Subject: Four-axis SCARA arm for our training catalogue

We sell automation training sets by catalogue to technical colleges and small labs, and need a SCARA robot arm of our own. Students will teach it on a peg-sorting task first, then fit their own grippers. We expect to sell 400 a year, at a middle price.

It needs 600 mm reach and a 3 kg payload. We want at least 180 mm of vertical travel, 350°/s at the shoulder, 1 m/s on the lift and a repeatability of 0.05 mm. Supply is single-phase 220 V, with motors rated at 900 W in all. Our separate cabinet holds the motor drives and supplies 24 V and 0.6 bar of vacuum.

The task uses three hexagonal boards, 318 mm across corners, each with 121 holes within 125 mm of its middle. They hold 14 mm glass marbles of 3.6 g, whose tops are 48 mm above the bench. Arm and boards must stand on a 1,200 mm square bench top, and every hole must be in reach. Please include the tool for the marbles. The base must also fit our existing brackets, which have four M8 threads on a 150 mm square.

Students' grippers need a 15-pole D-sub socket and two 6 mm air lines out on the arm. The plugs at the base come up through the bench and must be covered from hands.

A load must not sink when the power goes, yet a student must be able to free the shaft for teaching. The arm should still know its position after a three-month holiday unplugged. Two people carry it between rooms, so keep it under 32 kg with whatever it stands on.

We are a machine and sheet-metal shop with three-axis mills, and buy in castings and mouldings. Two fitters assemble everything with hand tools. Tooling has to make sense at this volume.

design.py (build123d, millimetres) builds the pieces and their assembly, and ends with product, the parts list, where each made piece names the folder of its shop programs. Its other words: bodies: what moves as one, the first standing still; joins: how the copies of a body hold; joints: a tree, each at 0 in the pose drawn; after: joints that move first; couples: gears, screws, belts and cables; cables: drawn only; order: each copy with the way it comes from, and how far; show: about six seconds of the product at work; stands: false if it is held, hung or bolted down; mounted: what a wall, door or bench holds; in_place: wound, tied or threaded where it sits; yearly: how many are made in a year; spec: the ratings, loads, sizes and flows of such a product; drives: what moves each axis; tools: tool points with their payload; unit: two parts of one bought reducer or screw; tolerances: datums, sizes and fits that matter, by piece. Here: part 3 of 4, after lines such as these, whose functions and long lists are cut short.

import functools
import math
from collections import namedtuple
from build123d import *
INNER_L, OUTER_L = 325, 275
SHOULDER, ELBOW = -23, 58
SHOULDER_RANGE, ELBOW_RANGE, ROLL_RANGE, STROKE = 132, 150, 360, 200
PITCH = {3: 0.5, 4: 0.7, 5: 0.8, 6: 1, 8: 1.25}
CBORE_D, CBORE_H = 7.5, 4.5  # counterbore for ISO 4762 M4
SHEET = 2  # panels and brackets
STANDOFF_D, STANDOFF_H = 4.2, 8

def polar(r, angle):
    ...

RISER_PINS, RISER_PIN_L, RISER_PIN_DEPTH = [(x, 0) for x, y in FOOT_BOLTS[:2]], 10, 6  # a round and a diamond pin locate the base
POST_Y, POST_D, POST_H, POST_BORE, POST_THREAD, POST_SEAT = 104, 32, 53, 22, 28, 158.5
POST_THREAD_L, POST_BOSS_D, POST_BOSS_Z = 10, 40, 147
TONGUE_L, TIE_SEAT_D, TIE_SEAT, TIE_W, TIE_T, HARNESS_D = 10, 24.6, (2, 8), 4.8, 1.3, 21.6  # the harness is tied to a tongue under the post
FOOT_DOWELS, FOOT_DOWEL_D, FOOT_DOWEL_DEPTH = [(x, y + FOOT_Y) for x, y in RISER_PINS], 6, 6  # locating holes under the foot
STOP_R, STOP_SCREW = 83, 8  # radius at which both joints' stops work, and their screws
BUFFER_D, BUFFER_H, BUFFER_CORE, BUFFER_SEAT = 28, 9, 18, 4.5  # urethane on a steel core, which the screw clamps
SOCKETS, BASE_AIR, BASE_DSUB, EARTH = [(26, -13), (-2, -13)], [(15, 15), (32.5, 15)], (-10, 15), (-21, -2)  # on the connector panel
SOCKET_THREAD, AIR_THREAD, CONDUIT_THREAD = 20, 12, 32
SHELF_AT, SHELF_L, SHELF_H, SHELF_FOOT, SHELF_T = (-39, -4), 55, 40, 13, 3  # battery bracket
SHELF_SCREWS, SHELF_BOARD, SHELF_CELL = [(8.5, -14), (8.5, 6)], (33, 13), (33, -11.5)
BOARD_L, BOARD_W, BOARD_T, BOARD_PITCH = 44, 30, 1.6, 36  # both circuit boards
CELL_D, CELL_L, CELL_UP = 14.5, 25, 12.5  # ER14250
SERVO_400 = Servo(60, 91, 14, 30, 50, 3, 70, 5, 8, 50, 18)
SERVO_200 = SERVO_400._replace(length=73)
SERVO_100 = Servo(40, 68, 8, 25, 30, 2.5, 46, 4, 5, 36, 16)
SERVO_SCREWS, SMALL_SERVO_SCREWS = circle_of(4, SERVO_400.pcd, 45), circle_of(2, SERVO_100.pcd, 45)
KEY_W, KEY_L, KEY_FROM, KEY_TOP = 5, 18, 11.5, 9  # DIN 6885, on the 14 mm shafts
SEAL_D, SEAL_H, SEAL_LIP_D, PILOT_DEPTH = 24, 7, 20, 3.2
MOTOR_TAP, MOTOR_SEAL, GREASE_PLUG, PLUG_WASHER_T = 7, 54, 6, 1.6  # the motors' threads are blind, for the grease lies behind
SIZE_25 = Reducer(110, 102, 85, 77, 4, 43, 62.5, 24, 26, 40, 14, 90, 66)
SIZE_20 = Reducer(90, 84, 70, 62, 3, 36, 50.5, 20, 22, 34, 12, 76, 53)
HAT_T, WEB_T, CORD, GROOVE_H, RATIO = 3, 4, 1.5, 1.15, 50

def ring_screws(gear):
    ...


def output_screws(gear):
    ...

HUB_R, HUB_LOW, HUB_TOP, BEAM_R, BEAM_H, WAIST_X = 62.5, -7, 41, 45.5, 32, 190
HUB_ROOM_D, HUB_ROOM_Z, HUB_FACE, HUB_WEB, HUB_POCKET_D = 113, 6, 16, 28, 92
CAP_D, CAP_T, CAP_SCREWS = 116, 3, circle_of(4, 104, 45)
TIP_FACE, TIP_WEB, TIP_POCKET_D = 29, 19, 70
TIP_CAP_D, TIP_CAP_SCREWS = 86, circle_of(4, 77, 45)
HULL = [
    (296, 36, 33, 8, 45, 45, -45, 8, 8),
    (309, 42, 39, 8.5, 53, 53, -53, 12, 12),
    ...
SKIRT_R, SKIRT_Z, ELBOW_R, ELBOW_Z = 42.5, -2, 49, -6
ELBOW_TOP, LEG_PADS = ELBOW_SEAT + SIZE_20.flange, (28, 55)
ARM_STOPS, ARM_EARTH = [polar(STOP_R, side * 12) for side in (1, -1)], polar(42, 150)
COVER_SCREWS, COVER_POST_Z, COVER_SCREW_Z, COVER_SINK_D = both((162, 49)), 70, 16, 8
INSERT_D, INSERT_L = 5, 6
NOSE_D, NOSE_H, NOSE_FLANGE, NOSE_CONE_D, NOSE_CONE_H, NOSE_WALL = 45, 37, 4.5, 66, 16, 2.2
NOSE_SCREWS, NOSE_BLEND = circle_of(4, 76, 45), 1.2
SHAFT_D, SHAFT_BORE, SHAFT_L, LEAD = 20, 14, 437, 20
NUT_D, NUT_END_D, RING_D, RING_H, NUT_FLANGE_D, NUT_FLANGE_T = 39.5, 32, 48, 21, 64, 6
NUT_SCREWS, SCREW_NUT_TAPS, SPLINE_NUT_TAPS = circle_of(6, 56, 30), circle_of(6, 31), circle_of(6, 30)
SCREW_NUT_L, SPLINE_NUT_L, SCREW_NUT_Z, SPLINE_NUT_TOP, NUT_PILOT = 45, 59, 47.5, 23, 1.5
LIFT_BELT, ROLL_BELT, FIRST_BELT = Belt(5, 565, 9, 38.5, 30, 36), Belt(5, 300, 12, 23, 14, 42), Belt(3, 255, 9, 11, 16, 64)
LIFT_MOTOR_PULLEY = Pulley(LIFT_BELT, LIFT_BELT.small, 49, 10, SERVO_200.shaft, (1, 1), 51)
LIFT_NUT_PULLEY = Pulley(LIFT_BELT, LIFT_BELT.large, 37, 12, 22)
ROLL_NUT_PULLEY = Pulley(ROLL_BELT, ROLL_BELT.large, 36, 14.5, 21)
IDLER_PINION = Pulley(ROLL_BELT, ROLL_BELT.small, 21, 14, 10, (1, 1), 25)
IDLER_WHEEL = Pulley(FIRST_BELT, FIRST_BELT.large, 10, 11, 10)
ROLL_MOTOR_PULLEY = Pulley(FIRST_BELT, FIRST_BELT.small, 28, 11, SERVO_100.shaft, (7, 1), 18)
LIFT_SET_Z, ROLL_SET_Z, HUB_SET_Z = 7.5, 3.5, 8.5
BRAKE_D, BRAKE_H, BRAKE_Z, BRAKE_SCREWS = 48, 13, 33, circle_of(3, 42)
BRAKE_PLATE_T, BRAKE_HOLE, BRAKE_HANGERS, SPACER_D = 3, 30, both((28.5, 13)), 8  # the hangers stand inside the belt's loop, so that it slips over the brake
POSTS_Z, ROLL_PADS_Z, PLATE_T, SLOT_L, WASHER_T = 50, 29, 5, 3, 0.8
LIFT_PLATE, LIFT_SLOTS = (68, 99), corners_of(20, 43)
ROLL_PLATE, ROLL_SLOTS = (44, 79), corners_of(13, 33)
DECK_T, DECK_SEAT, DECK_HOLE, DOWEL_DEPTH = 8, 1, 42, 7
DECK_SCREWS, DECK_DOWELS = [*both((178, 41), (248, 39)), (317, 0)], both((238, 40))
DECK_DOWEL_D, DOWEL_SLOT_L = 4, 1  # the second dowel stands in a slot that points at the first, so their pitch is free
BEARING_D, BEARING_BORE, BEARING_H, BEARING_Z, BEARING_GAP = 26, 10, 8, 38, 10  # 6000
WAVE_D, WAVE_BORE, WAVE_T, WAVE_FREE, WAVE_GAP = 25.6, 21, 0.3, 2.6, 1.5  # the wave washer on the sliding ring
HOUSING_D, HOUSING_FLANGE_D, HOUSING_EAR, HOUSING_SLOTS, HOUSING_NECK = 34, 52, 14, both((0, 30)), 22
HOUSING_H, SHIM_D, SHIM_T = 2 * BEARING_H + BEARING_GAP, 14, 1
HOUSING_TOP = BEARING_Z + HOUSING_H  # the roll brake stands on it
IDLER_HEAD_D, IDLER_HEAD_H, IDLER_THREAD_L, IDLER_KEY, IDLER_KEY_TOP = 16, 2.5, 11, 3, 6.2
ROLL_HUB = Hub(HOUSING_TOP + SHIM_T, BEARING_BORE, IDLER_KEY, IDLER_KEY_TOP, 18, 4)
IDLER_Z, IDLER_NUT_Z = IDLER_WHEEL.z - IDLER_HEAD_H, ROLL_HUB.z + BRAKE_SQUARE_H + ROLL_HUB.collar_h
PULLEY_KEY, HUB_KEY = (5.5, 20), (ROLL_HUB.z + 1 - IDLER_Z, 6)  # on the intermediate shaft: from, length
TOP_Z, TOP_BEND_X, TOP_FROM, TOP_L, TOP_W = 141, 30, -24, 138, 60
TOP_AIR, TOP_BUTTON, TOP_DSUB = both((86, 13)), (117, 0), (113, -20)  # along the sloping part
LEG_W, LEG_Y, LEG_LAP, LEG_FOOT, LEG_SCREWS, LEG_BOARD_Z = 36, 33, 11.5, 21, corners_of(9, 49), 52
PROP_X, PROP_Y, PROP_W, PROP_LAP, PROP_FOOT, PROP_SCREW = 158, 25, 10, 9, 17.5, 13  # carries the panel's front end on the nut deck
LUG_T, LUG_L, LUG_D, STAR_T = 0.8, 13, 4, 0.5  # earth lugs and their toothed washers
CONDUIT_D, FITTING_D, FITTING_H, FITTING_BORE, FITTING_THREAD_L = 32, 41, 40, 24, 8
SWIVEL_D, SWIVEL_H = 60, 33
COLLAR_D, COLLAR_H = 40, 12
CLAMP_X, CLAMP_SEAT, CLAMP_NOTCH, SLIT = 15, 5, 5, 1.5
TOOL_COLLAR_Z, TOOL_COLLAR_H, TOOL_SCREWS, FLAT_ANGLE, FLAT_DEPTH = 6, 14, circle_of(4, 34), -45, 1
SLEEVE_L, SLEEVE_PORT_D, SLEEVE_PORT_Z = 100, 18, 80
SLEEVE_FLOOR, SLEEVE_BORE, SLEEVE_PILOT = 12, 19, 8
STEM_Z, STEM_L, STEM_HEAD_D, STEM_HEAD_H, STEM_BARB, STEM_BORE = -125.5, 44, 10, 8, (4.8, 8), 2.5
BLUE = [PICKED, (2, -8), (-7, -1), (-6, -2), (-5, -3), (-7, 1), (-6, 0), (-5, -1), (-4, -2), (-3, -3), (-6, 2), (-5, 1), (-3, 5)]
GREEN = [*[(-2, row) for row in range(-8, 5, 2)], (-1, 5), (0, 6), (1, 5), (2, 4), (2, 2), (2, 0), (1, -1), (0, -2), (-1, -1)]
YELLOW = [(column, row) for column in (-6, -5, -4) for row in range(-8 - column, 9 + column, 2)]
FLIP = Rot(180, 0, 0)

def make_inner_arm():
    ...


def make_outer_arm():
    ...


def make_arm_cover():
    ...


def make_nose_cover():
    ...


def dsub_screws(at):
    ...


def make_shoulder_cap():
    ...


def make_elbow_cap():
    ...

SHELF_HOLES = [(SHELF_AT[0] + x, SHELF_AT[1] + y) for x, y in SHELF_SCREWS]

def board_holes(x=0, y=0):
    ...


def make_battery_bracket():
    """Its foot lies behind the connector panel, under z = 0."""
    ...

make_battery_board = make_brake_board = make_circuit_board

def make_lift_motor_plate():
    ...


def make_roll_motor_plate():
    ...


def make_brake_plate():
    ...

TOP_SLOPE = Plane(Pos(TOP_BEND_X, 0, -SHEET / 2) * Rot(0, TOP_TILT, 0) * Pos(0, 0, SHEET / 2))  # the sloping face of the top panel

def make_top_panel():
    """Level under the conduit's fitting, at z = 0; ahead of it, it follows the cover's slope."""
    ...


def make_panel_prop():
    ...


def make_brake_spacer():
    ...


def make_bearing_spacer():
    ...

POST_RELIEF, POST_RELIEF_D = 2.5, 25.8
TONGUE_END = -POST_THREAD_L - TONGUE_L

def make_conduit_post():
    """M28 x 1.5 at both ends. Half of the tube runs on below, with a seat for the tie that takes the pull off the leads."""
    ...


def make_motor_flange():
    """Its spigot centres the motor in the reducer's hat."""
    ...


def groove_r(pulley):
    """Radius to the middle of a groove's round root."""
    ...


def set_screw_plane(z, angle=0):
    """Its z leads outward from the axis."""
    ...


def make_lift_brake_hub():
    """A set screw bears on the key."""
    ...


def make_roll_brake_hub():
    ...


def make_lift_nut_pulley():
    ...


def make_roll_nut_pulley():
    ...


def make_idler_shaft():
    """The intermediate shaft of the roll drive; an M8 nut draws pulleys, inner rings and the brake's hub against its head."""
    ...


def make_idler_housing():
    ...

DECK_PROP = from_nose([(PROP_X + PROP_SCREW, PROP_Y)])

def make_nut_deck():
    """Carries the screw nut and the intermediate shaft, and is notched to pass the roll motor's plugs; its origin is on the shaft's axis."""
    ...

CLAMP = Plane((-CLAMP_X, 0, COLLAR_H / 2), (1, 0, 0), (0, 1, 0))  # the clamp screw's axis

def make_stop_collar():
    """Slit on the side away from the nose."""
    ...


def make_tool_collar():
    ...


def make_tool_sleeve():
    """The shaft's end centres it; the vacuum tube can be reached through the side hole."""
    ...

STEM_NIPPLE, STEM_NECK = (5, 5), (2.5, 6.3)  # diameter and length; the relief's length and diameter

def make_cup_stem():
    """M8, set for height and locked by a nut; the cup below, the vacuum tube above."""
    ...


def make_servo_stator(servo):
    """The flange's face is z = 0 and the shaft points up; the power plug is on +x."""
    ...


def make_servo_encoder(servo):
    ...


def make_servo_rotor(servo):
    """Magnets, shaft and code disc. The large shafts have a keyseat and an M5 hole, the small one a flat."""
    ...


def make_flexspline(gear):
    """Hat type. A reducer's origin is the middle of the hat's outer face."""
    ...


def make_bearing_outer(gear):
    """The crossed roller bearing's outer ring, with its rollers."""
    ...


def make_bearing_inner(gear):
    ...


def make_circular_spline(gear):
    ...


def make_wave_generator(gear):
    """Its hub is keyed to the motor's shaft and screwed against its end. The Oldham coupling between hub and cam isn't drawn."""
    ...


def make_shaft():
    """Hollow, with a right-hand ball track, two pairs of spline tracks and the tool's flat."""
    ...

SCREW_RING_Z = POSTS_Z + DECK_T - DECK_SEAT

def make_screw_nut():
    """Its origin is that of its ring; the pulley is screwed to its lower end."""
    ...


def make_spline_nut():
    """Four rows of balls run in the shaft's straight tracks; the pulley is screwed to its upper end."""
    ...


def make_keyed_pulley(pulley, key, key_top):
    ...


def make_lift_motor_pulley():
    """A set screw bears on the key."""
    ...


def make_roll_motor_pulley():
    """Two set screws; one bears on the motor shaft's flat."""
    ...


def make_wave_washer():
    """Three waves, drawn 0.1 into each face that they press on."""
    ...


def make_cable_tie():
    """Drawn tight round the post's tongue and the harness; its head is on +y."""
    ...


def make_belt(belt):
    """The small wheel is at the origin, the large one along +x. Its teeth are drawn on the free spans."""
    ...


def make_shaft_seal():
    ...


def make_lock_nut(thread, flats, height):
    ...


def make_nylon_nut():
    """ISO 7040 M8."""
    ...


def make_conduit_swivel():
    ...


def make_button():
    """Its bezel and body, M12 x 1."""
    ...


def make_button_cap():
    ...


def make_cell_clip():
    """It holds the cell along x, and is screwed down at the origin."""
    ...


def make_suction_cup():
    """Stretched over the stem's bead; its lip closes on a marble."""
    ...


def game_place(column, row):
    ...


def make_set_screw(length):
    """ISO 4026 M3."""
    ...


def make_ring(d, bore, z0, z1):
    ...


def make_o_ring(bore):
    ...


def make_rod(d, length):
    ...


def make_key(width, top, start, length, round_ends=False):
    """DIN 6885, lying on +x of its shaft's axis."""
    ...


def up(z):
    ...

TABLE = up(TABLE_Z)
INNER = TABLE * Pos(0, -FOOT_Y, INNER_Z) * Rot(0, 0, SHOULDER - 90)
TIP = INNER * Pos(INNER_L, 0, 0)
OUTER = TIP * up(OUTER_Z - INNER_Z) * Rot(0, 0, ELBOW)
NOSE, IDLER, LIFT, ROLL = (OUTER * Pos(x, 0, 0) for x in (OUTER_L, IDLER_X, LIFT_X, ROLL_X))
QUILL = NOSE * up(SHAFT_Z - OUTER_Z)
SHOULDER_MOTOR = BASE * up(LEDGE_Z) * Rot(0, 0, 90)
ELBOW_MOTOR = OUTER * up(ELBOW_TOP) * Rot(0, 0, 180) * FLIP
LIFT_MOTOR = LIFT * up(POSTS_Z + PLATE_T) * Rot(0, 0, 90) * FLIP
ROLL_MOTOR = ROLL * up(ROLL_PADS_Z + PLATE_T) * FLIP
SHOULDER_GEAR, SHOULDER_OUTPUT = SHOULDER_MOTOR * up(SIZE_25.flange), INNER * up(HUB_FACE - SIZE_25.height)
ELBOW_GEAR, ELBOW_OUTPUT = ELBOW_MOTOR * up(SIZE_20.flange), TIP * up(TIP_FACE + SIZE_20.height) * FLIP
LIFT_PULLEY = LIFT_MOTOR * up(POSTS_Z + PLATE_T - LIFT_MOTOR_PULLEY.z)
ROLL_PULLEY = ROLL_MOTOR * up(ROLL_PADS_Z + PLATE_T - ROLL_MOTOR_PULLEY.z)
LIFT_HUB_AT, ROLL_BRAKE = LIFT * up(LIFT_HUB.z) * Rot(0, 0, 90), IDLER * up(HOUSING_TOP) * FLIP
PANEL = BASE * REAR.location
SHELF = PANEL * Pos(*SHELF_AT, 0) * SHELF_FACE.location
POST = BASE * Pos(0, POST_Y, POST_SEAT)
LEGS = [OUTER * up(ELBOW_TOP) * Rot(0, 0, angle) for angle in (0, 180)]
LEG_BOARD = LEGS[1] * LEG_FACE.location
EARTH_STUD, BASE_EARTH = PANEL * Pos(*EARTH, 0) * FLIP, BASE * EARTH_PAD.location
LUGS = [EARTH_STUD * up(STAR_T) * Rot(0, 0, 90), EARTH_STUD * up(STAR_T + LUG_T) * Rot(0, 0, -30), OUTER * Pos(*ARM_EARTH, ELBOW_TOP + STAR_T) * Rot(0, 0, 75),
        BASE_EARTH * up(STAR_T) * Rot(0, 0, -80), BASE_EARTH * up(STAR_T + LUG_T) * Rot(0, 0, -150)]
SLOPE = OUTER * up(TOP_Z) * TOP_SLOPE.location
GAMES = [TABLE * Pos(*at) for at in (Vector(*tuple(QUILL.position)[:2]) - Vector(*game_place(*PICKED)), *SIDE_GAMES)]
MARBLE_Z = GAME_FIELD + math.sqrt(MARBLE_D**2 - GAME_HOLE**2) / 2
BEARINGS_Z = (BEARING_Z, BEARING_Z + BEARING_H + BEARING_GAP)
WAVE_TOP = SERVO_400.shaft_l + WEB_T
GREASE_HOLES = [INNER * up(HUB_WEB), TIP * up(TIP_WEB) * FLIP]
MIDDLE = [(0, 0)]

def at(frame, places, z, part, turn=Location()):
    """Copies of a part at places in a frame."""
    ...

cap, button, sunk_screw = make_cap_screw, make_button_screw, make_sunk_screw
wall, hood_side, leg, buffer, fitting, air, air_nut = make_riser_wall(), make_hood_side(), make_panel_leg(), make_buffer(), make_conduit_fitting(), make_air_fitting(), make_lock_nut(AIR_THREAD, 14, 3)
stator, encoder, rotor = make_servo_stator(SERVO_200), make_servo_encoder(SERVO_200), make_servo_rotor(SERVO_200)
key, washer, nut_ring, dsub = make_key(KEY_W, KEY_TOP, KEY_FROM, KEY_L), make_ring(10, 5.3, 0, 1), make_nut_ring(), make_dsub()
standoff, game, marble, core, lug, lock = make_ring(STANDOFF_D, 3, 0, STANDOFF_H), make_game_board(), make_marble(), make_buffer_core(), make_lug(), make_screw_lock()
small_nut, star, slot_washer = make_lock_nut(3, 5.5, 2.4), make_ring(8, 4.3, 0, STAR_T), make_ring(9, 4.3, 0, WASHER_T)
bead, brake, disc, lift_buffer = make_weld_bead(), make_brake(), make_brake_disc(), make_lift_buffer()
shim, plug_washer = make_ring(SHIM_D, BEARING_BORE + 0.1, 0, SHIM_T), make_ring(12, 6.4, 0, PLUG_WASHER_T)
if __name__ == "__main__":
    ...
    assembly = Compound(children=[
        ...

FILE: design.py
        *at(PANEL, SOCKETS, -3, make_lock_nut(SOCKET_THREAD, 23, 3)),  # Socket nut
        *at(PANEL, [EARTH], SHEET, cap(4, 8)),  # Earth screw
        *at(OUTER, [ARM_EARTH], ELBOW_TOP + STAR_T + LUG_T, cap(4, 8)),  # Earth screw
        *at(BASE_EARTH, MIDDLE, STAR_T + 2 * LUG_T, cap(4, 8)),  # Earth screw
        EARTH_STUD * star,  # Toothed washer-1
        OUTER * Pos(*ARM_EARTH, ELBOW_TOP) * star,  # Toothed washer-2
        BASE_EARTH * star,  # Toothed washer-3
        *[place * lug for place in LUGS],  # Earth lug
        EARTH_STUD * up(STAR_T + 2 * LUG_T) * make_lock_nut(4, 7, 3.2),  # Earth nut-1
        *at(PANEL, BASE_AIR, SHEET, air),  # Air fitting
        *at(SLOPE, TOP_AIR, 0, air),  # Air fitting
        *at(PANEL, BASE_AIR, -3, air_nut),  # Panel nut
        *at(SLOPE, [*TOP_AIR, TOP_BUTTON], -SHEET - 3, air_nut),  # Panel nut
        *at(PANEL, [BASE_DSUB], SHEET, dsub),  # User socket
        *at(SLOPE, [TOP_DSUB], 0, dsub),  # User socket
        *at(PANEL, dsub_screws(BASE_DSUB), SHEET + 1, lock),  # User socket screw
        *at(SLOPE, dsub_screws(TOP_DSUB), 1, lock),  # User socket screw
        *at(PANEL, dsub_screws(BASE_DSUB), 0, small_nut, FLIP * Rot(0, 0, 30)),  # User socket nut
        *at(SLOPE, dsub_screws(TOP_DSUB), -SHEET, small_nut, FLIP * Rot(0, 0, 30)),  # User socket nut
        PANEL * Pos(*SHELF_AT, 0) * make_battery_bracket(),  # Battery bracket-1
        *at(PANEL, SHELF_HOLES, SHEET, button(3, 6)),  # Bracket screw
        *at(SHELF, board_holes(*SHELF_BOARD), 0, standoff),  # Standoff
        *at(LEG_BOARD, board_holes(), 0, standoff),  # Standoff
        *at(SHELF, [SHELF_BOARD], STANDOFF_H, make_battery_board()),  # Battery board
        *at(LEG_BOARD, MIDDLE, STANDOFF_H, make_brake_board()),  # Brake board
        *at(SHELF, board_holes(*SHELF_BOARD), STANDOFF_H + BOARD_T, button(3, 6)),  # Board screw
        *at(LEG_BOARD, board_holes(), STANDOFF_H + BOARD_T, button(3, 6)),  # Board screw
        *at(SHELF, [SHELF_CELL], SHELF_T, make_cell_clip()),  # Cell clip
        *at(SHELF, [SHELF_CELL], SHELF_T + 1.2, button(3, 4)),  # Clip screw
        *at(SHELF, [SHELF_CELL], SHELF_T + CELL_UP, make_rod(CELL_D, CELL_L), Rot(0, 90, 0) * up(-CELL_L / 2)),  # Encoder cell
        POST * make_conduit_post(),  # Conduit post-1
        POST * up(-POST_THREAD_L - sum(TIE_SEAT) / 2) * make_cable_tie(),  # Harness tie-1
        POST * up(POST_H) * make_conduit_swivel(),  # Conduit swivel-1
        POST * up(POST_H + SWIVEL_H) * fitting,  # Conduit fitting-1
        OUTER * up(TOP_Z) * fitting,  # Conduit fitting-2
        OUTER * up(TOP_Z - SHEET - 5) * make_lock_nut(CONDUIT_THREAD, 36, 5),  # Conduit nut-1
        SHOULDER_MOTOR * make_motor_flange(),  # Motor flange-1
        SHOULDER_MOTOR * make_servo_stator(SERVO_400),  # Shoulder motor stator-1
        SHOULDER_MOTOR * make_servo_encoder(SERVO_400),  # Shoulder motor encoder-1
        SHOULDER_MOTOR * make_servo_rotor(SERVO_400),  # Shoulder motor rotor-1
        ELBOW_MOTOR * stator,  # Elbow motor stator-1
        ELBOW_MOTOR * encoder,  # Elbow motor encoder-1
        ELBOW_MOTOR * rotor,  # Elbow motor rotor-1
        *[screw for motor in (SHOULDER_MOTOR, ELBOW_MOTOR) for screw in at(motor, SERVO_SCREWS, -SERVO_400.ear, cap(5, 14), FLIP)],  # Motor screw
        SHOULDER_MOTOR * up(PILOT_DEPTH) * make_shaft_seal(),  # Shaft seal-1
        ELBOW_MOTOR * up(GROOVE_H / 2) * make_o_ring(MOTOR_SEAL),  # Elbow motor O-ring-1
        *[motor * key for motor in (SHOULDER_MOTOR, ELBOW_MOTOR, LIFT_MOTOR)],  # Motor key
        *[motor * up(WAVE_TOP) * washer for motor in (SHOULDER_MOTOR, ELBOW_MOTOR)],  # Wave generator washer
        *[motor * up(WAVE_TOP + 1) * cap(5, 12) for motor in (SHOULDER_MOTOR, ELBOW_MOTOR)],  # Wave generator screw
        SHOULDER_GEAR * make_wave_generator(SIZE_25),  # Shoulder wave generator-1
        SHOULDER_GEAR * make_flexspline(SIZE_25),  # Shoulder flexspline-1
        SHOULDER_GEAR * make_bearing_outer(SIZE_25),  # Shoulder bearing outer ring-1
        SHOULDER_OUTPUT * make_bearing_inner(SIZE_25),  # Shoulder bearing inner ring-1
        SHOULDER_OUTPUT * make_circular_spline(SIZE_25),  # Shoulder circular spline-1
        SHOULDER_GEAR * up(GROOVE_H / 2) * make_o_ring(SIZE_25.ring_seal),  # Shoulder hat O-ring-1
        SHOULDER_OUTPUT * up(SIZE_25.height - GROOVE_H / 2) * make_o_ring(SIZE_25.out_seal),  # Shoulder output O-ring-1
        *at(SHOULDER_GEAR, ring_screws(SIZE_25), SIZE_25.ring_h, cap(4, 50)),  # Shoulder ring screw
        *at(INNER, output_screws(SIZE_25), HUB_WEB, cap(4, 35)),  # Shoulder output screw
        INNER * make_inner_arm(),  # Inner arm-1
        *[place * plug_washer for place in GREASE_HOLES],  # Grease plug washer
        *[place * up(PLUG_WASHER_T) * button(GREASE_PLUG, 8) for place in GREASE_HOLES],  # Grease plug
        INNER * up(HUB_TOP - CAP_T) * make_shoulder_cap(),  # Shoulder cap-1
        TIP * FLIP * make_elbow_cap(),  # Elbow cap-1
        *at(INNER, CAP_SCREWS, HUB_TOP, sunk_screw(8)),  # Cap screw
        *at(TIP, TIP_CAP_SCREWS, -CAP_T, sunk_screw(8), FLIP),  # Cap screw
        *at(INNER, [(STOP_R, 0)], 0, buffer, FLIP),  # Stop buffer
        *at(OUTER, ARM_STOPS, HULL[0][-1], buffer, FLIP),  # Stop buffer
        *at(INNER, [(STOP_R, 0)], 0, core, FLIP),  # Buffer core
        *at(OUTER, ARM_STOPS, HULL[0][-1], core, FLIP),  # Buffer core
        *at(INNER, [(STOP_R, 0)], -BUFFER_SEAT, button(STOP_SCREW, 14), FLIP),  # Buffer screw
        *at(OUTER, ARM_STOPS, HULL[0][-1] - BUFFER_SEAT, button(STOP_SCREW, 14), FLIP),  # Buffer screw
        ELBOW_GEAR * make_wave_generator(SIZE_20),  # Elbow wave generator-1
        ELBOW_GEAR * make_flexspline(SIZE_20),  # Elbow flexspline-1
        ELBOW_GEAR * make_bearing_outer(SIZE_20),  # Elbow bearing outer ring-1
        ELBOW_OUTPUT * make_bearing_inner(SIZE_20),  # Elbow bearing inner ring-1
        ELBOW_OUTPUT * make_circular_spline(SIZE_20),  # Elbow circular spline-1
        ELBOW_GEAR * up(GROOVE_H / 2) * make_o_ring(SIZE_20.ring_seal),  # Elbow hat O-ring-1
        ELBOW_OUTPUT * up(SIZE_20.height - GROOVE_H / 2) * make_o_ring(SIZE_20.out_seal),  # Elbow output O-ring-1
        *at(ELBOW_GEAR, ring_screws(SIZE_20), SIZE_20.ring_h, cap(3, 30)),  # Elbow ring screw
        *at(TIP, output_screws(SIZE_20), TIP_WEB, cap(3, 30), FLIP),  # Elbow output screw
        OUTER * make_outer_arm(),  # Outer arm-1
        NOSE * nut_ring,  # Spline nut bearing ring-1
        NOSE * make_spline_nut(),  # Spline nut-1
        NOSE * up(SCREW_RING_Z) * nut_ring,  # Screw nut bearing ring-1
        NOSE * up(SCREW_RING_Z) * make_screw_nut(),  # Screw nut-1
        QUILL * make_shaft(),  # Ball screw spline shaft-1
        NOSE * up(SCREW_NUT_Z + SCREW_NUT_L) * lift_buffer,  # Lift buffer-1
        NOSE * up(SPLINE_NUT_TOP - SPLINE_NUT_L) * FLIP * lift_buffer,  # Lift buffer-2
        *at(NOSE, NUT_SCREWS, 0, cap(4, 12), FLIP),  # Nut ring screw
        *at(NOSE, NUT_SCREWS, SCREW_RING_Z + NUT_FLANGE_T, cap(4, 12)),  # Nut ring screw
        NOSE * up(ROLL_NUT_PULLEY.z) * FLIP * make_roll_nut_pulley(),  # Roll nut pulley-1
        *at(NOSE, SPLINE_NUT_TAPS, ROLL_NUT_PULLEY.z - CBORE_H, cap(4, 16)),  # Roll pulley screw
        NOSE * up(LIFT_NUT_PULLEY.z) * make_lift_nut_pulley(),  # Lift nut pulley-1
        *at(NOSE, SCREW_NUT_TAPS, LIFT_NUT_PULLEY.z + CBORE_H, cap(4, 12), FLIP),  # Lift pulley screw
        NOSE * up(POSTS_Z) * make_nut_deck(),  # Nut deck-1

        *at(OUTER, DECK_SCREWS, POSTS_Z + DECK_T, cap(4, 16)),  # Deck screw
        *at(OUTER, DECK_DOWELS, POSTS_Z - DOWEL_DEPTH, make_rod(DECK_DOWEL_D, 2 * DOWEL_DEPTH)),  # Deck dowel
        IDLER * up(BEARING_Z) * make_idler_housing(),  # Idler housing-1
        *at(IDLER, HOUSING_SLOTS, HOUSING_TOP + WASHER_T, cap(4, 14)),  # Housing screw
        *at(IDLER, HOUSING_SLOTS, HOUSING_TOP, slot_washer),  # Slot washer
        *[IDLER * up(z) * make_ring(BEARING_D, 15.7, 0, BEARING_H) for z in BEARINGS_Z],  # Idler bearing outer ring
        *[IDLER * up(z) * make_ring(15.1, BEARING_BORE, 0, BEARING_H) for z in BEARINGS_Z],  # Idler bearing inner ring
        IDLER * up(BEARING_Z + BEARING_H) * make_bearing_spacer(),  # Bearing spacer-1
        IDLER * up(BEARING_Z + BEARING_H) * make_wave_washer(),  # Wave washer-1
        IDLER * up(IDLER_Z) * make_idler_shaft(),  # Idler shaft-1
        IDLER * up(IDLER_Z) * make_key(IDLER_KEY, IDLER_KEY_TOP, *PULLEY_KEY, True),  # Idler key-1
        IDLER * up(IDLER_Z) * make_key(IDLER_KEY, IDLER_KEY_TOP, *HUB_KEY, True),  # Hub key-1
        IDLER * up(IDLER_WHEEL.z) * make_keyed_pulley(IDLER_WHEEL, IDLER_KEY, IDLER_KEY_TOP),  # Idler large pulley-1
        IDLER * up(IDLER_PINION.z) * make_keyed_pulley(IDLER_PINION, IDLER_KEY, IDLER_KEY_TOP),  # Idler small pulley-1
        *[IDLER * up(z) * shim for z in (BEARING_Z - SHIM_T, HOUSING_TOP)],  # Shim ring
        IDLER * up(ROLL_HUB.z) * make_roll_brake_hub(),  # Roll brake hub-1
        IDLER * up(IDLER_NUT_Z) * make_nylon_nut(),  # Idler nut-1
        ROLL_BRAKE * brake,  # Roll brake-1
        ROLL_BRAKE * disc,  # Roll brake disc-1
        *at(ROLL_BRAKE, BRAKE_SCREWS, -BRAKE_H, cap(3, 18), FLIP),  # Roll brake screw
        ROLL_MOTOR * make_roll_motor_plate(),  # Roll motor plate-1
        ROLL_MOTOR * make_servo_stator(SERVO_100),  # Roll motor stator-1
        ROLL_MOTOR * make_servo_encoder(SERVO_100),  # Roll motor encoder-1
        ROLL_MOTOR * make_servo_rotor(SERVO_100),  # Roll motor rotor-1
        *at(ROLL_MOTOR, SMALL_SERVO_SCREWS, -SERVO_100.ear, cap(4, 10), FLIP),  # Roll motor screw
        ROLL_PULLEY * make_roll_motor_pulley(),  # Roll motor pulley-1
        LIFT * up(POSTS_Z) * make_lift_motor_plate(),  # Lift motor plate-1
        LIFT_MOTOR * stator,  # Lift motor stator-1
        LIFT_MOTOR * encoder,  # Lift motor encoder-1
        LIFT_MOTOR * rotor,  # Lift motor rotor-1
        *at(LIFT_MOTOR, SERVO_SCREWS, -SERVO_200.ear, cap(5, 14), FLIP),  # Lift motor screw
        LIFT_PULLEY * make_lift_motor_pulley(),  # Lift motor pulley-1
        *[ROLL_PULLEY * set_screw_plane(ROLL_SET_Z, angle).location * up(tip + 4) * make_set_screw(4) for angle, tip in ((0, SERVO_100.shaft / 2 - 0.5), (90, SERVO_100.shaft / 2))],  # Set screw
        LIFT_HUB_AT * make_lift_brake_hub(),  # Lift brake hub-1
        *[place * set_screw_plane(z).location * up(KEY_TOP + 4) * make_set_screw(4) for place, z in ((LIFT_PULLEY, LIFT_SET_Z), (LIFT_HUB_AT, HUB_SET_Z))],  # Set screw
        *at(ROLL, ROLL_SLOTS, ROLL_PADS_Z + PLATE_T, slot_washer),  # Slot washer
        *at(LIFT, LIFT_SLOTS, POSTS_Z + PLATE_T, slot_washer),  # Slot washer
        *at(ROLL, ROLL_SLOTS, ROLL_PADS_Z + PLATE_T + WASHER_T, cap(4, 12)),  # Plate screw
        *at(LIFT, LIFT_SLOTS, POSTS_Z + PLATE_T + WASHER_T, cap(4, 12)),  # Plate screw
        *at(LIFT, BRAKE_HANGERS, BRAKE_Z + BRAKE_PLATE_T, make_brake_spacer()),  # Brake spacer
        LIFT * up(BRAKE_Z) * make_brake_plate(),  # Brake plate-1
        *at(LIFT, BRAKE_HANGERS, BRAKE_Z, slot_washer, FLIP),  # Brake plate washer
        *at(LIFT, BRAKE_HANGERS, BRAKE_Z - WASHER_T, cap(4, 22), FLIP),  # Brake plate screw
        LIFT * up(BRAKE_Z) * brake,  # Lift brake-1
        LIFT * up(BRAKE_Z) * disc,  # Lift brake disc-1
        *at(LIFT, BRAKE_SCREWS, BRAKE_Z - BRAKE_H, cap(3, 16), FLIP),  # Brake screw
        ROLL * up(FIRST_BELT.z) * make_belt(FIRST_BELT),  # Roll first belt-1
        IDLER * up(ROLL_BELT.z) * make_belt(ROLL_BELT),  # Roll second belt-1
        LIFT * up(LIFT_BELT.z) * make_belt(LIFT_BELT),  # Lift belt-1
        *[place * leg for place in LEGS],  # Panel leg
        *at(OUTER, LEG_SCREWS, ELBOW_TOP + SHEET, cap(4, 8)),  # Leg screw
        OUTER * up(TOP_Z) * make_top_panel(),  # Top panel-1
        OUTER * Pos(PROP_X, PROP_Y, POSTS_Z + DECK_T) * make_panel_prop(),  # Panel prop-1
        *at(NOSE, DECK_PROP, POSTS_Z + DECK_T + SHEET, cap(3, 8)),  # Prop screw
        *at(SLOPE, [TOP_BUTTON], 0, make_button()),  # Brake release button
        *at(SLOPE, [TOP_BUTTON], 0, make_button_cap()),  # Button cap
        OUTER * make_arm_cover(),  # Arm cover-1
        *at(OUTER, COVER_SCREWS, COVER_POST_Z, make_ring(INSERT_D, 4, -INSERT_L, 0), FLIP),  # Cover insert
        *at(OUTER, COVER_SCREWS, COVER_SCREW_Z, cap(4, 60), FLIP),  # Cover screw
        NOSE * up(SKIRT_Z) * make_nose_cover(),  # Nose cover-1
        *at(NOSE, NOSE_SCREWS, SKIRT_Z - NOSE_FLANGE, button(3, 10), FLIP),  # Nose cover screw
        QUILL * up(SHAFT_L - COLLAR_H) * make_stop_collar(),  # Stop collar-1
        QUILL * up(SHAFT_L - COLLAR_H) * CLAMP.location * up(CLAMP_SEAT) * cap(4, 12),  # Collar screw, thread lock-1
        QUILL * up(TOOL_COLLAR_Z) * make_tool_collar(),  # Tool collar-1
        QUILL * set_screw_plane(TOOL_COLLAR_Z + TOOL_COLLAR_H / 2, FLAT_ANGLE).location * up(SHAFT_D / 2 - FLAT_DEPTH + 12) * cap(5, 12),  # Tool clamp screw, thread lock-1
        QUILL * up(TOOL_COLLAR_Z - SLEEVE_L) * make_tool_sleeve(),  # Tool sleeve-1
        *at(QUILL, TOOL_SCREWS, TOOL_COLLAR_Z + TOOL_COLLAR_H, cap(3, 20)),  # Tool screw
        QUILL * up(STEM_Z) * make_cup_stem(),  # Cup stem-1
        QUILL * up(TOOL_COLLAR_Z - SLEEVE_L - 4) * make_lock_nut(8, 13, 4),  # Stem nut-1
        QUILL * up(STEM_Z) * make_suction_cup(),  # Suction cup-1
        *[place * game for place in GAMES],  # Game board
        *at(GAMES[0], [game_place(*hole) for hole in BLUE], MARBLE_Z, marble),  # Blue marble
        *at(GAMES[1], [game_place(*hole) for hole in GREEN], MARBLE_Z, marble),  # Green marble
        *at(GAMES[2], [game_place(*hole) for hole in YELLOW], MARBLE_Z, marble),  # Yellow marble
    ])


# ======== The product

def spot(frame, x=0, y=0, z=0):
    return [round(v, 3) for v in (frame * Pos(x, y, z)).position]


def way(frame, x=0, y=0, z=1):
    return [round(v, 5) for v in (Vector(spot(frame, 100 * x, 100 * y, 100 * z)) - frame.position).normalized()]


def one(*pieces):
    return [f"{piece}-1" for piece in pieces]


def some(piece, last, first=1):
    return [f"{piece}-{k}" for k in range(first, last + 1)]


def made(folder, material, finish, **more):
    return {"folder": folder, "material": material, "finish": finish, **more}


def bought(name, finish, material, grams, threads=(), **more):
    return {"bought": name, "finish": finish, "material": material, "grams": grams, **({"threads": list(threads)} if threads else {}), **more}


def thread(d, z0, z1, places=MIDDLE, male=False, pitch=None):
    return [{"male": male, "d": d, "pitch": pitch or PITCH[d], "from": [x, y, z0], "to": [x, y, z1]} for x, y in places]


def set_thread(z, r0, r1, angles=(0,)):
    return [{"male": False, "d": 3, "pitch": PITCH[3], "from": spot(Rot(0, 0, angle), r1, 0, z), "to": spot(Rot(0, 0, angle), r0, 0, z)} for angle in angles]


def stock_pulley(pulley, fixing, material, grams, threads=()):
    name = f"timing pulley HTD {pulley.teeth}-{pulley.belt.pitch}M, {pulley.face} wide, {'flanged' if pulley.rim else 'plain'}, bored {pulley.bore} H7 with {fixing}"
    return bought(name, ANODISED if material == ALUMINIUM else "blackened steel", material, grams, threads)


def screws(size, *names, finish="blackened steel"):
    return {name: {"bought": size, "finish": finish} for name in names}


def servo_pieces(axis, servo, watts, torque, grams):
    name = f"AC servo motor {watts} W {torque} N m 3000 rpm 220 V with oil seal and 17-bit absolute encoder, {axis.lower()} axis"
    return {
        f"{axis} motor stator": bought(name, "black paint", "aluminium A380", round(0.66 * grams)),
        f"{axis} motor encoder": bought(name, "dark grey plastic", "PBT-GF30", round(0.06 * grams)),
        f"{axis} motor rotor": bought(name, "steel", "steel C45", round(0.28 * grams), thread(5, servo.shaft_l, servo.shaft_l - 10) if servo.size == 60 else ()),
    }


def reducer_pieces(axis, gear, size, grams):
    name = f"strain wave reducer size {size}, ratio {RATIO}, hat type with crossed roller bearing and Oldham hub"
    part = lambda share, threads=(): bought(name, "steel", STEEL, round(share * grams), threads)
    return {
        f"{axis} wave generator": part(0.2),
        f"{axis} flexspline": part(0.09),
        f"{axis} bearing outer ring": part(0.36),
        f"{axis} bearing inner ring": part(0.2, thread(gear.screw, gear.inner_h, gear.inner_h - 10, output_screws(gear))),
        f"{axis} circular spline": part(0.15),
        f"{axis} hat O-ring": {"bought": f"ORING {gear.ring_seal}x{CORD}"},
        f"{axis} output O-ring": {"bought": f"ORING {gear.out_seal}x{CORD}"},
    }


def motor(axis):
    return one(f"{axis} motor stator", f"{axis} motor encoder", f"{axis} motor rotor")


def reducer(axis):
    return one(*[f"{axis} {part}" for part in ("wave generator", "flexspline", "bearing outer ring", "bearing inner ring", "circular spline")])


def hinge(name, on, moves, frame, z, span=None, now=0, **more):
    return {"name": name, "type": "hinge", "on": on, "moves": moves, "at": spot(frame, z=z), "axis": [0, 0, 1], **({"range": [-span - now, span - now]} if span else {}), **more}


def bored(x, d, z):
    return {"at": [x, d / 2, z], "size": "H7", "ra": 1.6}


def put(copies, come=None, travel=40):
    return {"put": copies, **({"from": come, "travel": travel} if come else {})}


def group(name, come, travel, *steps):
    return [{"group": name, "steps": list(steps)}, put(["@" + name], come, travel)]


def through(body, frame, *points):
    """A cable's points in a frame, each (x, y, z) and the way it runs there."""
    return [[body, spot(frame, *point[:3]), way(frame, *point[3:])] for point in points]


def cable(d, finish, *runs):
    return {"d": d, "finish": finish, "through": [point for run in runs for point in run]}


def over(game, hole, bend):
    """Shoulder and elbow moves that bring the cup over a hole; bend is 1 for an elbow as it stands, -1 for the other."""
    x, y, _ = Vector(spot(game, *game_place(*hole))) - INNER.position
    elbow = bend * math.acos((x**2 + y**2 - INNER_L**2 - OUTER_L**2) / (2 * INNER_L * OUTER_L))
    shoulder = math.atan2(x, -y) - math.atan2(OUTER_L * math.sin(elbow), INNER_L + OUTER_L * math.cos(elbow))
    return {"shoulder": round(math.degrees(shoulder) - SHOULDER, 2), "elbow": round(math.degrees(elbow) - ELBOW, 2)}


CONDUIT = [
    ("base", spot(POST, z=POST_H + SWIVEL_H + FITTING_H), (0, 0, 1)),
    ("inner arm", spot(TABLE, -18, 18, 537), (-0.3, -0.85, 0.45)),
    ("inner arm", spot(TABLE, -47, -58, 553), (-0.4, -0.9, -0.08)),
    ("inner arm", spot(TABLE, -116, -161, 526), (-0.55, -0.83, 0)),
    ("inner arm", spot(TABLE, -155, -224, 556), (-0.3, -0.75, 0.6)),
    ("inner arm", spot(TABLE, -150, -292, 581), (0.45, -0.88, -0.1)),
    ("inner arm", spot(OUTER, z=TOP_Z + FITTING_H), (0, 0, -1)),
]


def in_conduit(r, angle):
    """From under the post to under the top panel; the lead comes out at this radius and angle of the outer arm."""
    side, (x, y), points = Vector(way(OUTER, 1, 0, 0)), polar(r, angle), []
    ends = [("base", spot(POST, z=TONGUE_END), (0, 0, 1)), *CONDUIT, ("outer arm", spot(OUTER, z=TOP_Z - FITTING_THREAD_L), (0, 0, -1))]
    for body, point, along in ends[::-1]:
        along = Vector(along).normalized()
        side = (side - along * side.dot(along)).normalized()
        points.append([body, [round(v, 2) for v in Vector(point) + side * x + side.cross(along) * y], list(along)])
    return points[::-1]


def plug(place, board=(0, 0), way_z=1):
    """Where a lead leaves a plug on a circuit board."""
    return board[0] + place[0], board[1] + place[1], STANDOFF_H + BOARD_T, 0, 0, way_z


def harness(d, finish, r, angle, start, end):
    """A lead from the back of the connector panel, through the conduit, into the outer arm."""
    return cable(d, finish, through("base", PANEL, *start), in_conduit(r, angle), through("outer arm", OUTER, *end))


def pin(x, y, depth=12):
    """Where a lead leaves the back of the connector panel."""
    return x, y, -depth, 0, 0, -1


def barrel(lug, frame, sense):
    """Where a lead leaves an earth lug (1) or enters it (-1)."""
    place = frame.inverse() * lug
    return *spot(place, LUG_L, 0, LUG_D / 2), *way(place, sense, 0, 0)


UP, DOWN, BACK, FRONT, STEEL, ALUMINIUM = [0, 0, 1], [0, 0, -1], [0, 1, 0], [0, -1, 0], "bearing steel 100Cr6", "aluminium 6061-T6"
WHITE, ZINC, ANODISED, POWER, SIGNAL = "#f2f2f4 paint", "zinc steel", "anodised aluminium", "#e07818 rubber", "#3a8a4a rubber"
BALL_SCREW = f"ball screw spline {SHAFT_D} x {LEAD} lead, {SHAFT_L} long, with rotary screw nut and rotary spline nut on angular contact bearings"
BRAKE, BUTTON = "spring-applied holding brake 0.6 N m 24 V 6 W", "push button 12 mm, red, 24 V 1 A, normally open"
BUFFER = f"urethane buffer {BUFFER_D} x {BUFFER_H}, cast on a steel core for M{STOP_SCREW}"
AIR, EARTH_LEAD = "#2a70d0 plastic", "#b8c820 rubber"
OFF_SLOPE, ON_SLOPE, OFF_SHELF, OFF_LEG = way(SLOPE), way(SLOPE, z=-1), way(SHELF), way(LEG_BOARD)
(POWER_X, POWER_Y), (SIGNAL_X, SIGNAL_Y) = SOCKETS
AIR_END = [spot(up(TOP_Z) * TOP_SLOPE.location, x, y, -10) for x, y in TOP_AIR]
LIFT_GAIN = 2 * math.pi / LEAD * 1000 * LIFT_BELT.large / LIFT_BELT.small  # N at the shaft for each N m of the motor
ROLL_RATIO = FIRST_BELT.large / FIRST_BELT.small * ROLL_BELT.large / ROLL_BELT.small

product = {
    "name": "Four-axis SCARA robot arm, 600 mm reach, on a riser, with suction tool",
    "yearly": 400,
    "pieces": {
        "Riser foot": made("riser_foot", "stainless steel 304", "stainless steel"),
        "Riser wall": made("riser_wall", "stainless steel 304", "stainless steel"),
        "Riser top": made("riser_top", "stainless steel 304", "stainless steel"),
        "Hood side": made("hood_side", "steel DC01", "#c4c5c8 paint"),
        "Hood back": made("hood_back", "steel DC01", "#c4c5c8 paint"),
        "Hood cheek": made("hood_cheek", "steel DC01", "#c4c5c8 paint"),
        "Base": made("base", "aluminium A356", WHITE, threads=thread(POST_THREAD, POST_SEAT, POST_BOSS_Z, [(0, POST_Y)], pitch=1.5)),
        "Bottom cover": made("bottom_cover", "galvanised steel DX51D", ZINC),
        "Connector panel": made("connector_panel", "steel DC01", ZINC),
        "Battery bracket": made("battery_bracket", "steel DC01", ZINC),
        "Battery board": made("battery_board", "FR4", "green plastic"),
        "Brake board": made("brake_board", "FR4", "green plastic"),
        "Conduit post": made("conduit_post", ALUMINIUM, "#18181a anodised aluminium", threads=[end for z0, z1 in ((-POST_THREAD_L, -POST_RELIEF), (POST_H + POST_THREAD_L, POST_H + POST_RELIEF)) for end in thread(POST_THREAD, z0, z1, male=True, pitch=1.5)]),
        "Motor flange": made("motor_flange", ALUMINIUM, "aluminium"),
        "Inner arm": made("inner_arm", "aluminium A356", WHITE),
        "Shoulder cap": made("shoulder_cap", "aluminium 5052-H32", WHITE),
        "Elbow cap": made("elbow_cap", "aluminium 5052-H32", WHITE),
        "Outer arm": made("outer_arm", "aluminium A356", "#0f58a8 paint"),
        "Arm cover": made("arm_cover", "ABS", "#f6f6f4 plastic"),
        "Nose cover": made("nose_cover", "ABS", "#f6f6f4 plastic"),
        "Lift buffer": made("lift_buffer", "TPU", "dark grey rubber"),
        "Nut deck": made("nut_deck", ALUMINIUM, "aluminium"),
        "Roll nut pulley": made("roll_nut_pulley", ALUMINIUM, ANODISED),
        "Lift nut pulley": made("lift_nut_pulley", ALUMINIUM, ANODISED),
        "Lift brake hub": made("lift_brake_hub", "steel C45", "blackened steel"),
        "Roll brake hub": made("roll_brake_hub", "steel C45", "blackened steel"),
        "Idler housing": made("idler_housing", ALUMINIUM, "aluminium"),
        "Idler shaft": made("idler_shaft", "steel C45", "steel"),
        "Bearing spacer": made("bearing_spacer", "free-cutting steel 11SMnPb30", "steel"),
        "Brake spacer": made("brake_spacer", ALUMINIUM, "aluminium"),
        "Roll motor plate": made("roll_motor_plate", "mild steel S235", ZINC),
        "Lift motor plate": made("lift_motor_plate", "mild steel S235", ZINC),
        "Brake plate": made("brake_plate", "mild steel S235", ZINC),
        "Panel leg": made("panel_leg", "steel DC01", WHITE),
        "Panel prop": made("panel_prop", "steel DC01", WHITE),
        "Top panel": made("top_panel", "steel DC01", WHITE),
        "Stop collar": made("stop_collar", ALUMINIUM, ANODISED),
        "Tool collar": made("tool_collar", ALUMINIUM, ANODISED),
        "Tool sleeve": made("tool_sleeve", ALUMINIUM, ANODISED, threads=thread(8, 0, SLEEVE_FLOOR)),
        "Cup stem": made("cup_stem", "brass C360", "brass", threads=thread(8, STEM_L, STEM_HEAD_H + STEM_NECK[0], male=True)),
        **servo_pieces("Shoulder", SERVO_400, 400, 1.27, 1200),
        **servo_pieces("Elbow", SERVO_200, 200, 0.64, 850),
        **servo_pieces("Lift", SERVO_200, 200, 0.64, 850),
        **servo_pieces("Roll", SERVO_100, 100, 0.32, 430),
        **reducer_pieces("Shoulder", SIZE_25, 25, 1500),
        **reducer_pieces("Elbow", SIZE_20, 20, 870),
        "Ball screw spline shaft": bought(BALL_SCREW, "#9a9fa8 steel", STEEL, 510),
        "Screw nut": bought(BALL_SCREW, "steel", STEEL, 250, thread(4, SCREW_NUT_Z - SCREW_RING_Z, SCREW_NUT_Z - SCREW_RING_Z + 8, SCREW_NUT_TAPS)),
        "Spline nut": bought(BALL_SCREW, "steel", STEEL, 280, thread(4, SPLINE_NUT_TOP, SPLINE_NUT_TOP - 8, SPLINE_NUT_TAPS)),
        "Screw nut bearing ring": bought(BALL_SCREW, "steel", STEEL, 140),
        "Spline nut bearing ring": bought(BALL_SCREW, "steel", STEEL, 140),
        "Lift brake": bought(BRAKE, "blackened steel", "mild steel S235", 125),
        "Lift brake disc": bought(BRAKE, "brown plastic", "phenolic laminate", 6),
        "Roll brake": bought(BRAKE, "blackened steel", "mild steel S235", 125),
        "Roll brake disc": bought(BRAKE, "brown plastic", "phenolic laminate", 6),
        "Lift motor pulley": stock_pulley(LIFT_MOTOR_PULLEY, "keyway and M3 thread", ALUMINIUM, 48, set_thread(LIFT_SET_Z, KEY_TOP, groove_r(LIFT_MOTOR_PULLEY) - 2)),
        "Roll motor pulley": stock_pulley(ROLL_MOTOR_PULLEY, "two M3 threads", ALUMINIUM, 7, set_thread(ROLL_SET_Z, SERVO_100.shaft / 2, ROLL_MOTOR_PULLEY.rim / 2, (0, 90))),
        "Idler large pulley": stock_pulley(IDLER_WHEEL, "keyway", ALUMINIUM, 79),
        "Idler small pulley": stock_pulley(IDLER_PINION, "keyway", "steel C45", 29),
        "Roll first belt": bought(f"timing belt HTD {FIRST_BELT.length}-3M-{FIRST_BELT.width}", "black rubber", "rubber CR", 6),
        "Roll second belt": bought(f"timing belt HTD {ROLL_BELT.length}-5M-{ROLL_BELT.width}", "black rubber", "rubber CR", 13),
        "Lift belt": bought(f"timing belt HTD {LIFT_BELT.length}-5M-{LIFT_BELT.width}", "black rubber", "rubber CR", 19),
        "Idler bearing outer ring": {"bought": "BEARING 6000"},  # sealed on both sides
        "Idler bearing inner ring": {"bought": "BEARING 6000"},
        "Shaft seal": bought("radial shaft seal 14 x 24 x 7", "black rubber", "rubber NBR", 4),
        "Motor key": bought("parallel key DIN 6885 B 5 x 5 x 18", "steel", "steel C45", 3.5),
        "Idler key": bought("parallel key DIN 6885 A 3 x 3 x 20", "steel", "steel C45", 1.4),
        "Hub key": bought("parallel key DIN 6885 A 3 x 3 x 6", "steel", "steel C45", 0.4),
        "Shim ring": bought(f"shim ring {BEARING_BORE} x {SHIM_D} x {SHIM_T}", "steel", "spring steel", 0.6),
        "Wave washer": bought(f"wave spring washer for 6000 bearings, {WAVE_D} x {WAVE_BORE} x {WAVE_T}, free height {WAVE_FREE}, 30 N at {WAVE_GAP}", "blackened steel", "spring steel", 0.4, flexible=True),
        "Diamond pin": bought(f"locating pin {FOOT_DOWEL_D} x {RISER_PIN_L} with diamond head", "steel", "stainless steel 420", 2.2),
        "Weld bead": bought("TIG filler rod ER308L, as laid", "stainless steel", "stainless steel 304", 11),
        "Harness tie": bought(f"cable tie {TIE_W} x 200", "black plastic", "PA6", 0.8),
        "Stop buffer": bought(BUFFER, "#d8d4c8 rubber", "TPU", 3.9),
        "Buffer core": bought(BUFFER, ZINC, "mild steel S235", 10),
        "Power socket": bought("round panel socket M20, 15 poles, 400 V 5 A, 10 A for seconds, keyed", "nickel", "zinc", 30, thread(SOCKET_THREAD, 0, -8, male=True, pitch=1)),
        "Signal socket": bought("round panel socket M20, 15 poles, 60 V 5 A, keyed otherwise", "nickel", "zinc", 30, thread(SOCKET_THREAD, 0, -8, male=True, pitch=1)),
        "Socket nut": bought("panel nut M20 x 1", "nickel", "brass C360", 4, thread(SOCKET_THREAD, 0, 3, pitch=1)),
        "Air fitting": bought("push-in bulkhead union for 6 mm tube, M12 x 1", "nickel", "brass C360", 20, thread(AIR_THREAD, 0, -10, male=True, pitch=1)),
        "Panel nut": bought("panel nut M12 x 1", "nickel", "brass C360", 1.5, thread(AIR_THREAD, 0, 3, pitch=1)),
        "User socket": bought("D-sub socket, 15 poles, shell size E", "nickel", "zinc", 8),
        "User socket screw": bought("D-sub screw lock M3, stud 6 long", "nickel", "brass C360", 1, thread(3, 0, -6, male=True)),
        "Earth lug": bought("crimp ring terminal M4, 1.5 mm2", "nickel", "copper", 0.9),
        "Toothed washer": bought("toothed lock washer DIN 6798 A 4.3", ZINC, "spring steel", 0.15),
        "Brake release button": bought(BUTTON, "black plastic", "PA6", 4, thread(AIR_THREAD, 0, -9, male=True, pitch=1)),
        "Button cap": bought(BUTTON, "#e01810 plastic", "PC", 1),
        "Encoder cell": bought("lithium cell ER14250 3.6 V 1.2 Ah with lead and plug", "#5a3a9a plastic", "steel DC01", 10),
        "Cell clip": bought("nylon clip for 14.5 mm cells", "white plastic", "PA6", 1),
        "Conduit fitting": bought("fitting for 32 mm corrugated conduit, M32 x 1.5", "black plastic", "PA6", 28, thread(CONDUIT_THREAD, 0, -FITTING_THREAD_L, male=True, pitch=1.5)),
        "Conduit swivel": bought("conduit swivel joint, M28 to M32", "black plastic", "PA6", 45, thread(POST_THREAD, 0, POST_THREAD_L + 1, pitch=1.5) + thread(CONDUIT_THREAD, SWIVEL_H, SWIVEL_H - 11, pitch=1.5)),
        "Conduit nut": bought("lock nut M32 x 1.5", "black plastic", "PA6", 3, thread(CONDUIT_THREAD, 0, 5, pitch=1.5)),
        "Suction cup": bought("bellows suction cup 10 mm", "#dfe4e6 rubber", "silicone", 0.6),
        "Game board": bought("Chinese checkers board, wooden", "#8a4622 paint", "mahogany", 750, prop=True),
        "Blue marble": bought("marble 14 mm, blue", "#1420c8 plastic", "glass", 3.6, prop=True),
        "Green marble": bought("marble 14 mm, green", "#a8dca0 plastic", "glass", 3.6, prop=True),
        "Yellow marble": bought("marble 14 mm, yellow", "#f4e020 plastic", "glass", 3.6, prop=True),
        # The screws in the drives and stops, the set screws and the conduit post are set with thread lock; those in the ABS covers are not.
        **screws("ISO4762 M8x25", "Table bolt"),
        **screws("ISO4762 M8x20", "Foot bolt"),
        **screws("ISO4762 M8x12", "Shoulder stop screw", finish=ZINC),  # class 12.9
        **screws("ISO4762 M5x14", "Motor screw", "Lift motor screw"),
        **screws("ISO4762 M5x12", "Wave generator screw", "Tool clamp screw, thread lock"),
        **screws("ISO4762 M4x60", "Cover screw", finish="stainless steel"),
        **screws("ISO4762 M4x50", "Shoulder ring screw"),
        **screws("ISO4762 M4x35", "Shoulder output screw"),
        **screws("ISO4762 M4x22", "Brake plate screw"),
        **screws("ISO4762 M4x16", "Roll pulley screw", "Deck screw"),
        **screws("ISO4762 M4x14", "Housing screw"),
        **screws("ISO4762 M4x12", "Nut ring screw", "Lift pulley screw", "Plate screw", "Collar screw, thread lock"),
        **screws("ISO4762 M4x10", "Roll motor screw"),
        **screws("ISO4762 M4x8", "Panel screw", "Earth screw", "Leg screw"),
        **screws("ISO4762 M3x30", "Elbow output screw", "Elbow ring screw"),
        **screws("ISO4762 M3x20", "Tool screw"),
        **screws("ISO4762 M3x18", "Roll brake screw"),
        **screws("ISO4762 M3x16", "Brake screw"),
        **screws("ISO4762 M3x8", "Prop screw"),
        **screws("ISO7380 M8x14", "Buffer screw"),
        **screws("ISO7380 M6x8", "Grease plug"),
        **screws("ISO7380 M5x10", "Hood screw", finish="stainless steel"),
        **screws("ISO7380 M3x10", "Nose cover screw", finish="stainless steel"),
        **screws("ISO7380 M3x6", "Bottom cover screw", "Bracket screw", "Board screw", finish="stainless steel"),
        **screws("ISO7380 M3x4", "Clip screw", finish="stainless steel"),
        **screws("ISO10642 M3x8", "Cap screw", finish="stainless steel"),
        **screws("ISO4026 M3x4", "Set screw"),
        **screws("ISO7040 M8", "Idler nut", finish=ZINC),
        **screws("ISO4035 M8", "Stem nut", finish=ZINC),
        **screws("ISO4032 M4", "Earth nut", finish=ZINC),
        **screws("ISO4032 M3", "User socket nut", finish=ZINC),
        "Slot washer": {"bought": "ISO7089 M4"},
        "Brake plate washer": {"bought": "ISO7089 M4"},
        "Wave generator washer": {"bought": "ISO7089 M5"},
        "Grease plug washer": {"bought": f"NYLON M{GREASE_PLUG}"},
        "Elbow motor O-ring": {"bought": f"ORING {MOTOR_SEAL}x{CORD}"},
        "Deck dowel": {"bought": f"ISO2338 {DECK_DOWEL_D}x{2 * DOWEL_DEPTH}"},
        "Riser dowel": {"bought": f"ISO2338 {FOOT_DOWEL_D}x{RISER_PIN_L}"},
        "Standoff": {"bought": f"STANDOFF M3x{STANDOFF_H}"},
        "Cover insert": {"bought": f"INSERT M4x{INSERT_L}"},
    },
    "bodies": {
        "base": one("Base"),
        "shoulder rotor": one("Shoulder motor rotor", "Shoulder wave generator", "Motor key", "Wave generator washer", "Wave generator screw"),
        "inner arm": [
            *one("Inner arm", "Shoulder cap", "Elbow cap", "Stop buffer", "Buffer core", "Buffer screw"), *some("Cap screw", 8), *some("Grease plug", 2), *some("Grease plug washer", 2),
            *one("Shoulder bearing inner ring", "Shoulder circular spline", "Shoulder output O-ring"), *some("Shoulder output screw", 16),
            *one("Elbow bearing inner ring", "Elbow circular spline", "Elbow output O-ring"), *some("Elbow output screw", 16),
        ],
        "outer arm": [
            *one("Outer arm", "Arm cover", "Nose cover"), *some("Cover insert", 2), *some("Cover screw", 2), *some("Nose cover screw", 4), *some("Stop buffer", 3, 2), *some("Buffer core", 3, 2), *some("Buffer screw", 3, 2),
            *one("Elbow flexspline", "Elbow bearing outer ring", "Elbow hat O-ring"), *some("Elbow ring screw", 12), *motor("Elbow")[:2], *some("Motor screw", 8, 5), "Elbow motor O-ring-1",
            *one("Nut deck", "Spline nut bearing ring", "Screw nut bearing ring"), *some("Nut ring screw", 12), *some("Deck screw", 5), *some("Deck dowel", 2),
            *one("Idler housing", "Wave washer", "Roll brake"), *some("Roll brake screw", 3), *some("Housing screw", 2), *some("Idler bearing outer ring", 2), *one("Roll first belt", "Roll second belt", "Lift belt"),
            *one("Roll motor plate", "Lift motor plate"), *motor("Roll")[:2], *motor("Lift")[:2], *some("Roll motor screw", 2), *some("Lift motor screw", 4), *some("Plate screw", 8),
            *one("Brake plate", "Lift brake"), *some("Brake spacer", 2), *some("Brake plate washer", 2), *some("Brake plate screw", 2), *some("Brake screw", 3),
            *one("Top panel", "Conduit nut", "Brake release button", "Button cap", "Brake board"), *some("Panel leg", 2), *some("Leg screw", 4), "Conduit fitting-2",
            *some("Air fitting", 4, 3), *some("Panel nut", 5, 3), "User socket-2", *some("User socket screw", 4, 3), *some("Standoff", 4, 3), *some("Board screw", 4, 3),
            *one("Panel prop", "Prop screw"), *some("User socket nut", 4, 3), *some("Slot washer", 10), "Earth screw-2", "Toothed washer-2", "Earth lug-3",
        ],
        "elbow rotor": [*one("Elbow motor rotor", "Elbow wave generator"), "Motor key-2", "Wave generator washer-2", "Wave generator screw-2"],
        "spline nut": [*one("Spline nut", "Roll nut pulley"), "Lift buffer-2", *some("Roll pulley screw", 6)],
        "idler": [*one("Idler shaft", "Idler key", "Idler large pulley", "Idler small pulley", "Bearing spacer", "Hub key", "Roll brake hub", "Roll brake disc", "Idler nut"), *some("Idler bearing inner ring", 2), *some("Shim ring", 2)],
        "roll rotor": [*one("Roll motor rotor", "Roll motor pulley"), *some("Set screw", 2)],
        "screw nut": [*one("Screw nut", "Lift nut pulley", "Lift buffer"), *some("Lift pulley screw", 6)],
        "lift rotor": [*one("Lift motor rotor", "Lift motor pulley", "Lift brake hub", "Lift brake disc"), "Motor key-3", *some("Set screw", 4, 3)],
        "quill": [*one("Ball screw spline shaft", "Stop collar", "Collar screw, thread lock", "Tool collar", "Tool clamp screw, thread lock", "Tool sleeve", "Cup stem", "Stem nut", "Suction cup"), *some("Tool screw", 4)],
    },
    "joins": [
        # TIG seams on riser and hood. The harness bracket is TIG welded too, with 2 mm legs: the panel's edges to the bends of both legs, its front end to the prop
        *[[f"Riser wall-{k}", other, "weld"] for k in (1, 2, 3, 4) for other in ("Riser foot-1", "Riser top-1", f"Riser wall-{k % 4 + 1}")],
        *[[f"Weld bead-{k}", "Riser foot-1" if k < 5 else "Riser top-1", "weld"] for k in range(1, 9)],
        *[[side, "Hood back-1", "weld"] for side in some("Hood side", 2)],
        *[[f"Hood cheek-{k}", f"Hood side-{k}", "weld"] for k in (1, 2)],
        *[[leg, "Top panel-1", "weld"] for leg in (*some("Panel leg", 2), "Panel prop-1")],
        # Standoffs are clinched, inserts knurled and set hot, and seals grip by their rubber's oversize; all are drawn at their holes' size
        *[[f"Standoff-{k}", "Battery bracket-1" if k < 3 else "Panel leg-2", "press"] for k in (1, 2, 3, 4)],
        *[[dowel, "Outer arm-1", "press"] for dowel in some("Deck dowel", 2)],
        *[[dowel, "Riser top-1", "press"] for dowel in one("Riser dowel", "Diamond pin")],
        ["Idler bearing outer ring-2", "Idler housing-1", "press"],
        *[[buffer, nut, "press"] for buffer, nut in zip(some("Lift buffer", 2), one("Screw nut", "Spline nut"))],
        ["Harness tie-1", "Conduit post-1", "tie"],
        *[[insert, "Arm cover-1", "press"] for insert in some("Cover insert", 2)],
        ["Shaft seal-1", "Motor flange-1", "press"],
        ["Suction cup-1", "Cup stem-1", "press"],
        ["Stop collar-1", "Ball screw spline shaft-1", "clamp"],
        ["Encoder cell-1", "Cell clip-1", "clamp"],
        *[[marble, f"Game board-{k}", "rests"] for k, (colour, places) in enumerate((("Blue", BLUE), ("Green", GREEN), ("Yellow", YELLOW)), 1) for marble in some(f"{colour} marble", len(places))],
    ],

    # The ranges are the controller's, which brakes each axis before its end. It also keeps the tool clear of table, boards and hood,
    # and holds the elbow within 145 degrees while the shoulder is beyond 100, where the outer arm would meet the conduit's swivel.
    # Buffers stop shoulder and elbow 3 degrees further on; they bear the drives' peak torque and a run at teaching speed.
    # The collars end the lift on the buffers of the two nuts. The roll has no stop.
    "joints": [
        hinge("shoulder", "base", "inner arm", SHOULDER_GEAR, SIZE_25.ring_h / 2, SHOULDER_RANGE, SHOULDER, after={"lift": 40}),
        hinge("elbow", "inner arm", "outer arm", ELBOW_GEAR, SIZE_20.ring_h / 2, ELBOW_RANGE, ELBOW, after={"lift": 40}),
        hinge("roll", "outer arm", "spline nut", NOSE, RING_H / 2, ROLL_RANGE),
        {"name": "lift", "type": "slide", "on": "spline nut", "moves": "quill", "at": spot(NOSE), "axis": UP, "range": [-STROKE / 2, STROKE / 2], "after": {"shoulder": 35}},
        hinge("shoulder rotor", "base", "shoulder rotor", SHOULDER_MOTOR, 0),
        hinge("elbow rotor", "outer arm", "elbow rotor", ELBOW_MOTOR, 0),
        hinge("screw nut", "outer arm", "screw nut", NOSE, SCREW_RING_Z + RING_H / 2),
        hinge("lift rotor", "outer arm", "lift rotor", LIFT_MOTOR, 0),
        hinge("idler", "outer arm", "idler", IDLER, BEARING_Z + HOUSING_H / 2),
        hinge("roll rotor", "outer arm", "roll rotor", ROLL_MOTOR, 0),
    ],
    "couples": [
        {"follows": "shoulder rotor", "drive": "shoulder", "ratio": RATIO + 1, "between": one("Shoulder wave generator", "Shoulder circular spline"), "unit": True},
        {"follows": "elbow rotor", "drive": "elbow", "ratio": -RATIO - 1, "between": one("Elbow wave generator", "Elbow circular spline"), "unit": True},
        # The screw nut also turns once with each turn of the roll, so that the shaft keeps its height; a couple has one driver
        {"follows": "screw nut", "drive": "lift", "ratio": -360 / LEAD, "between": one("Screw nut", "Ball screw spline shaft"), "unit": True},
        {"follows": "lift rotor", "drive": "screw nut", "between": one("Lift motor pulley", "Lift nut pulley"), "belt": "Lift belt-1"},
        {"follows": "idler", "drive": "roll", "between": one("Idler small pulley", "Roll nut pulley"), "belt": "Roll second belt-1"},
        {"follows": "roll rotor", "drive": "idler", "between": one("Roll motor pulley", "Idler large pulley"), "belt": "Roll first belt-1"},
    ],
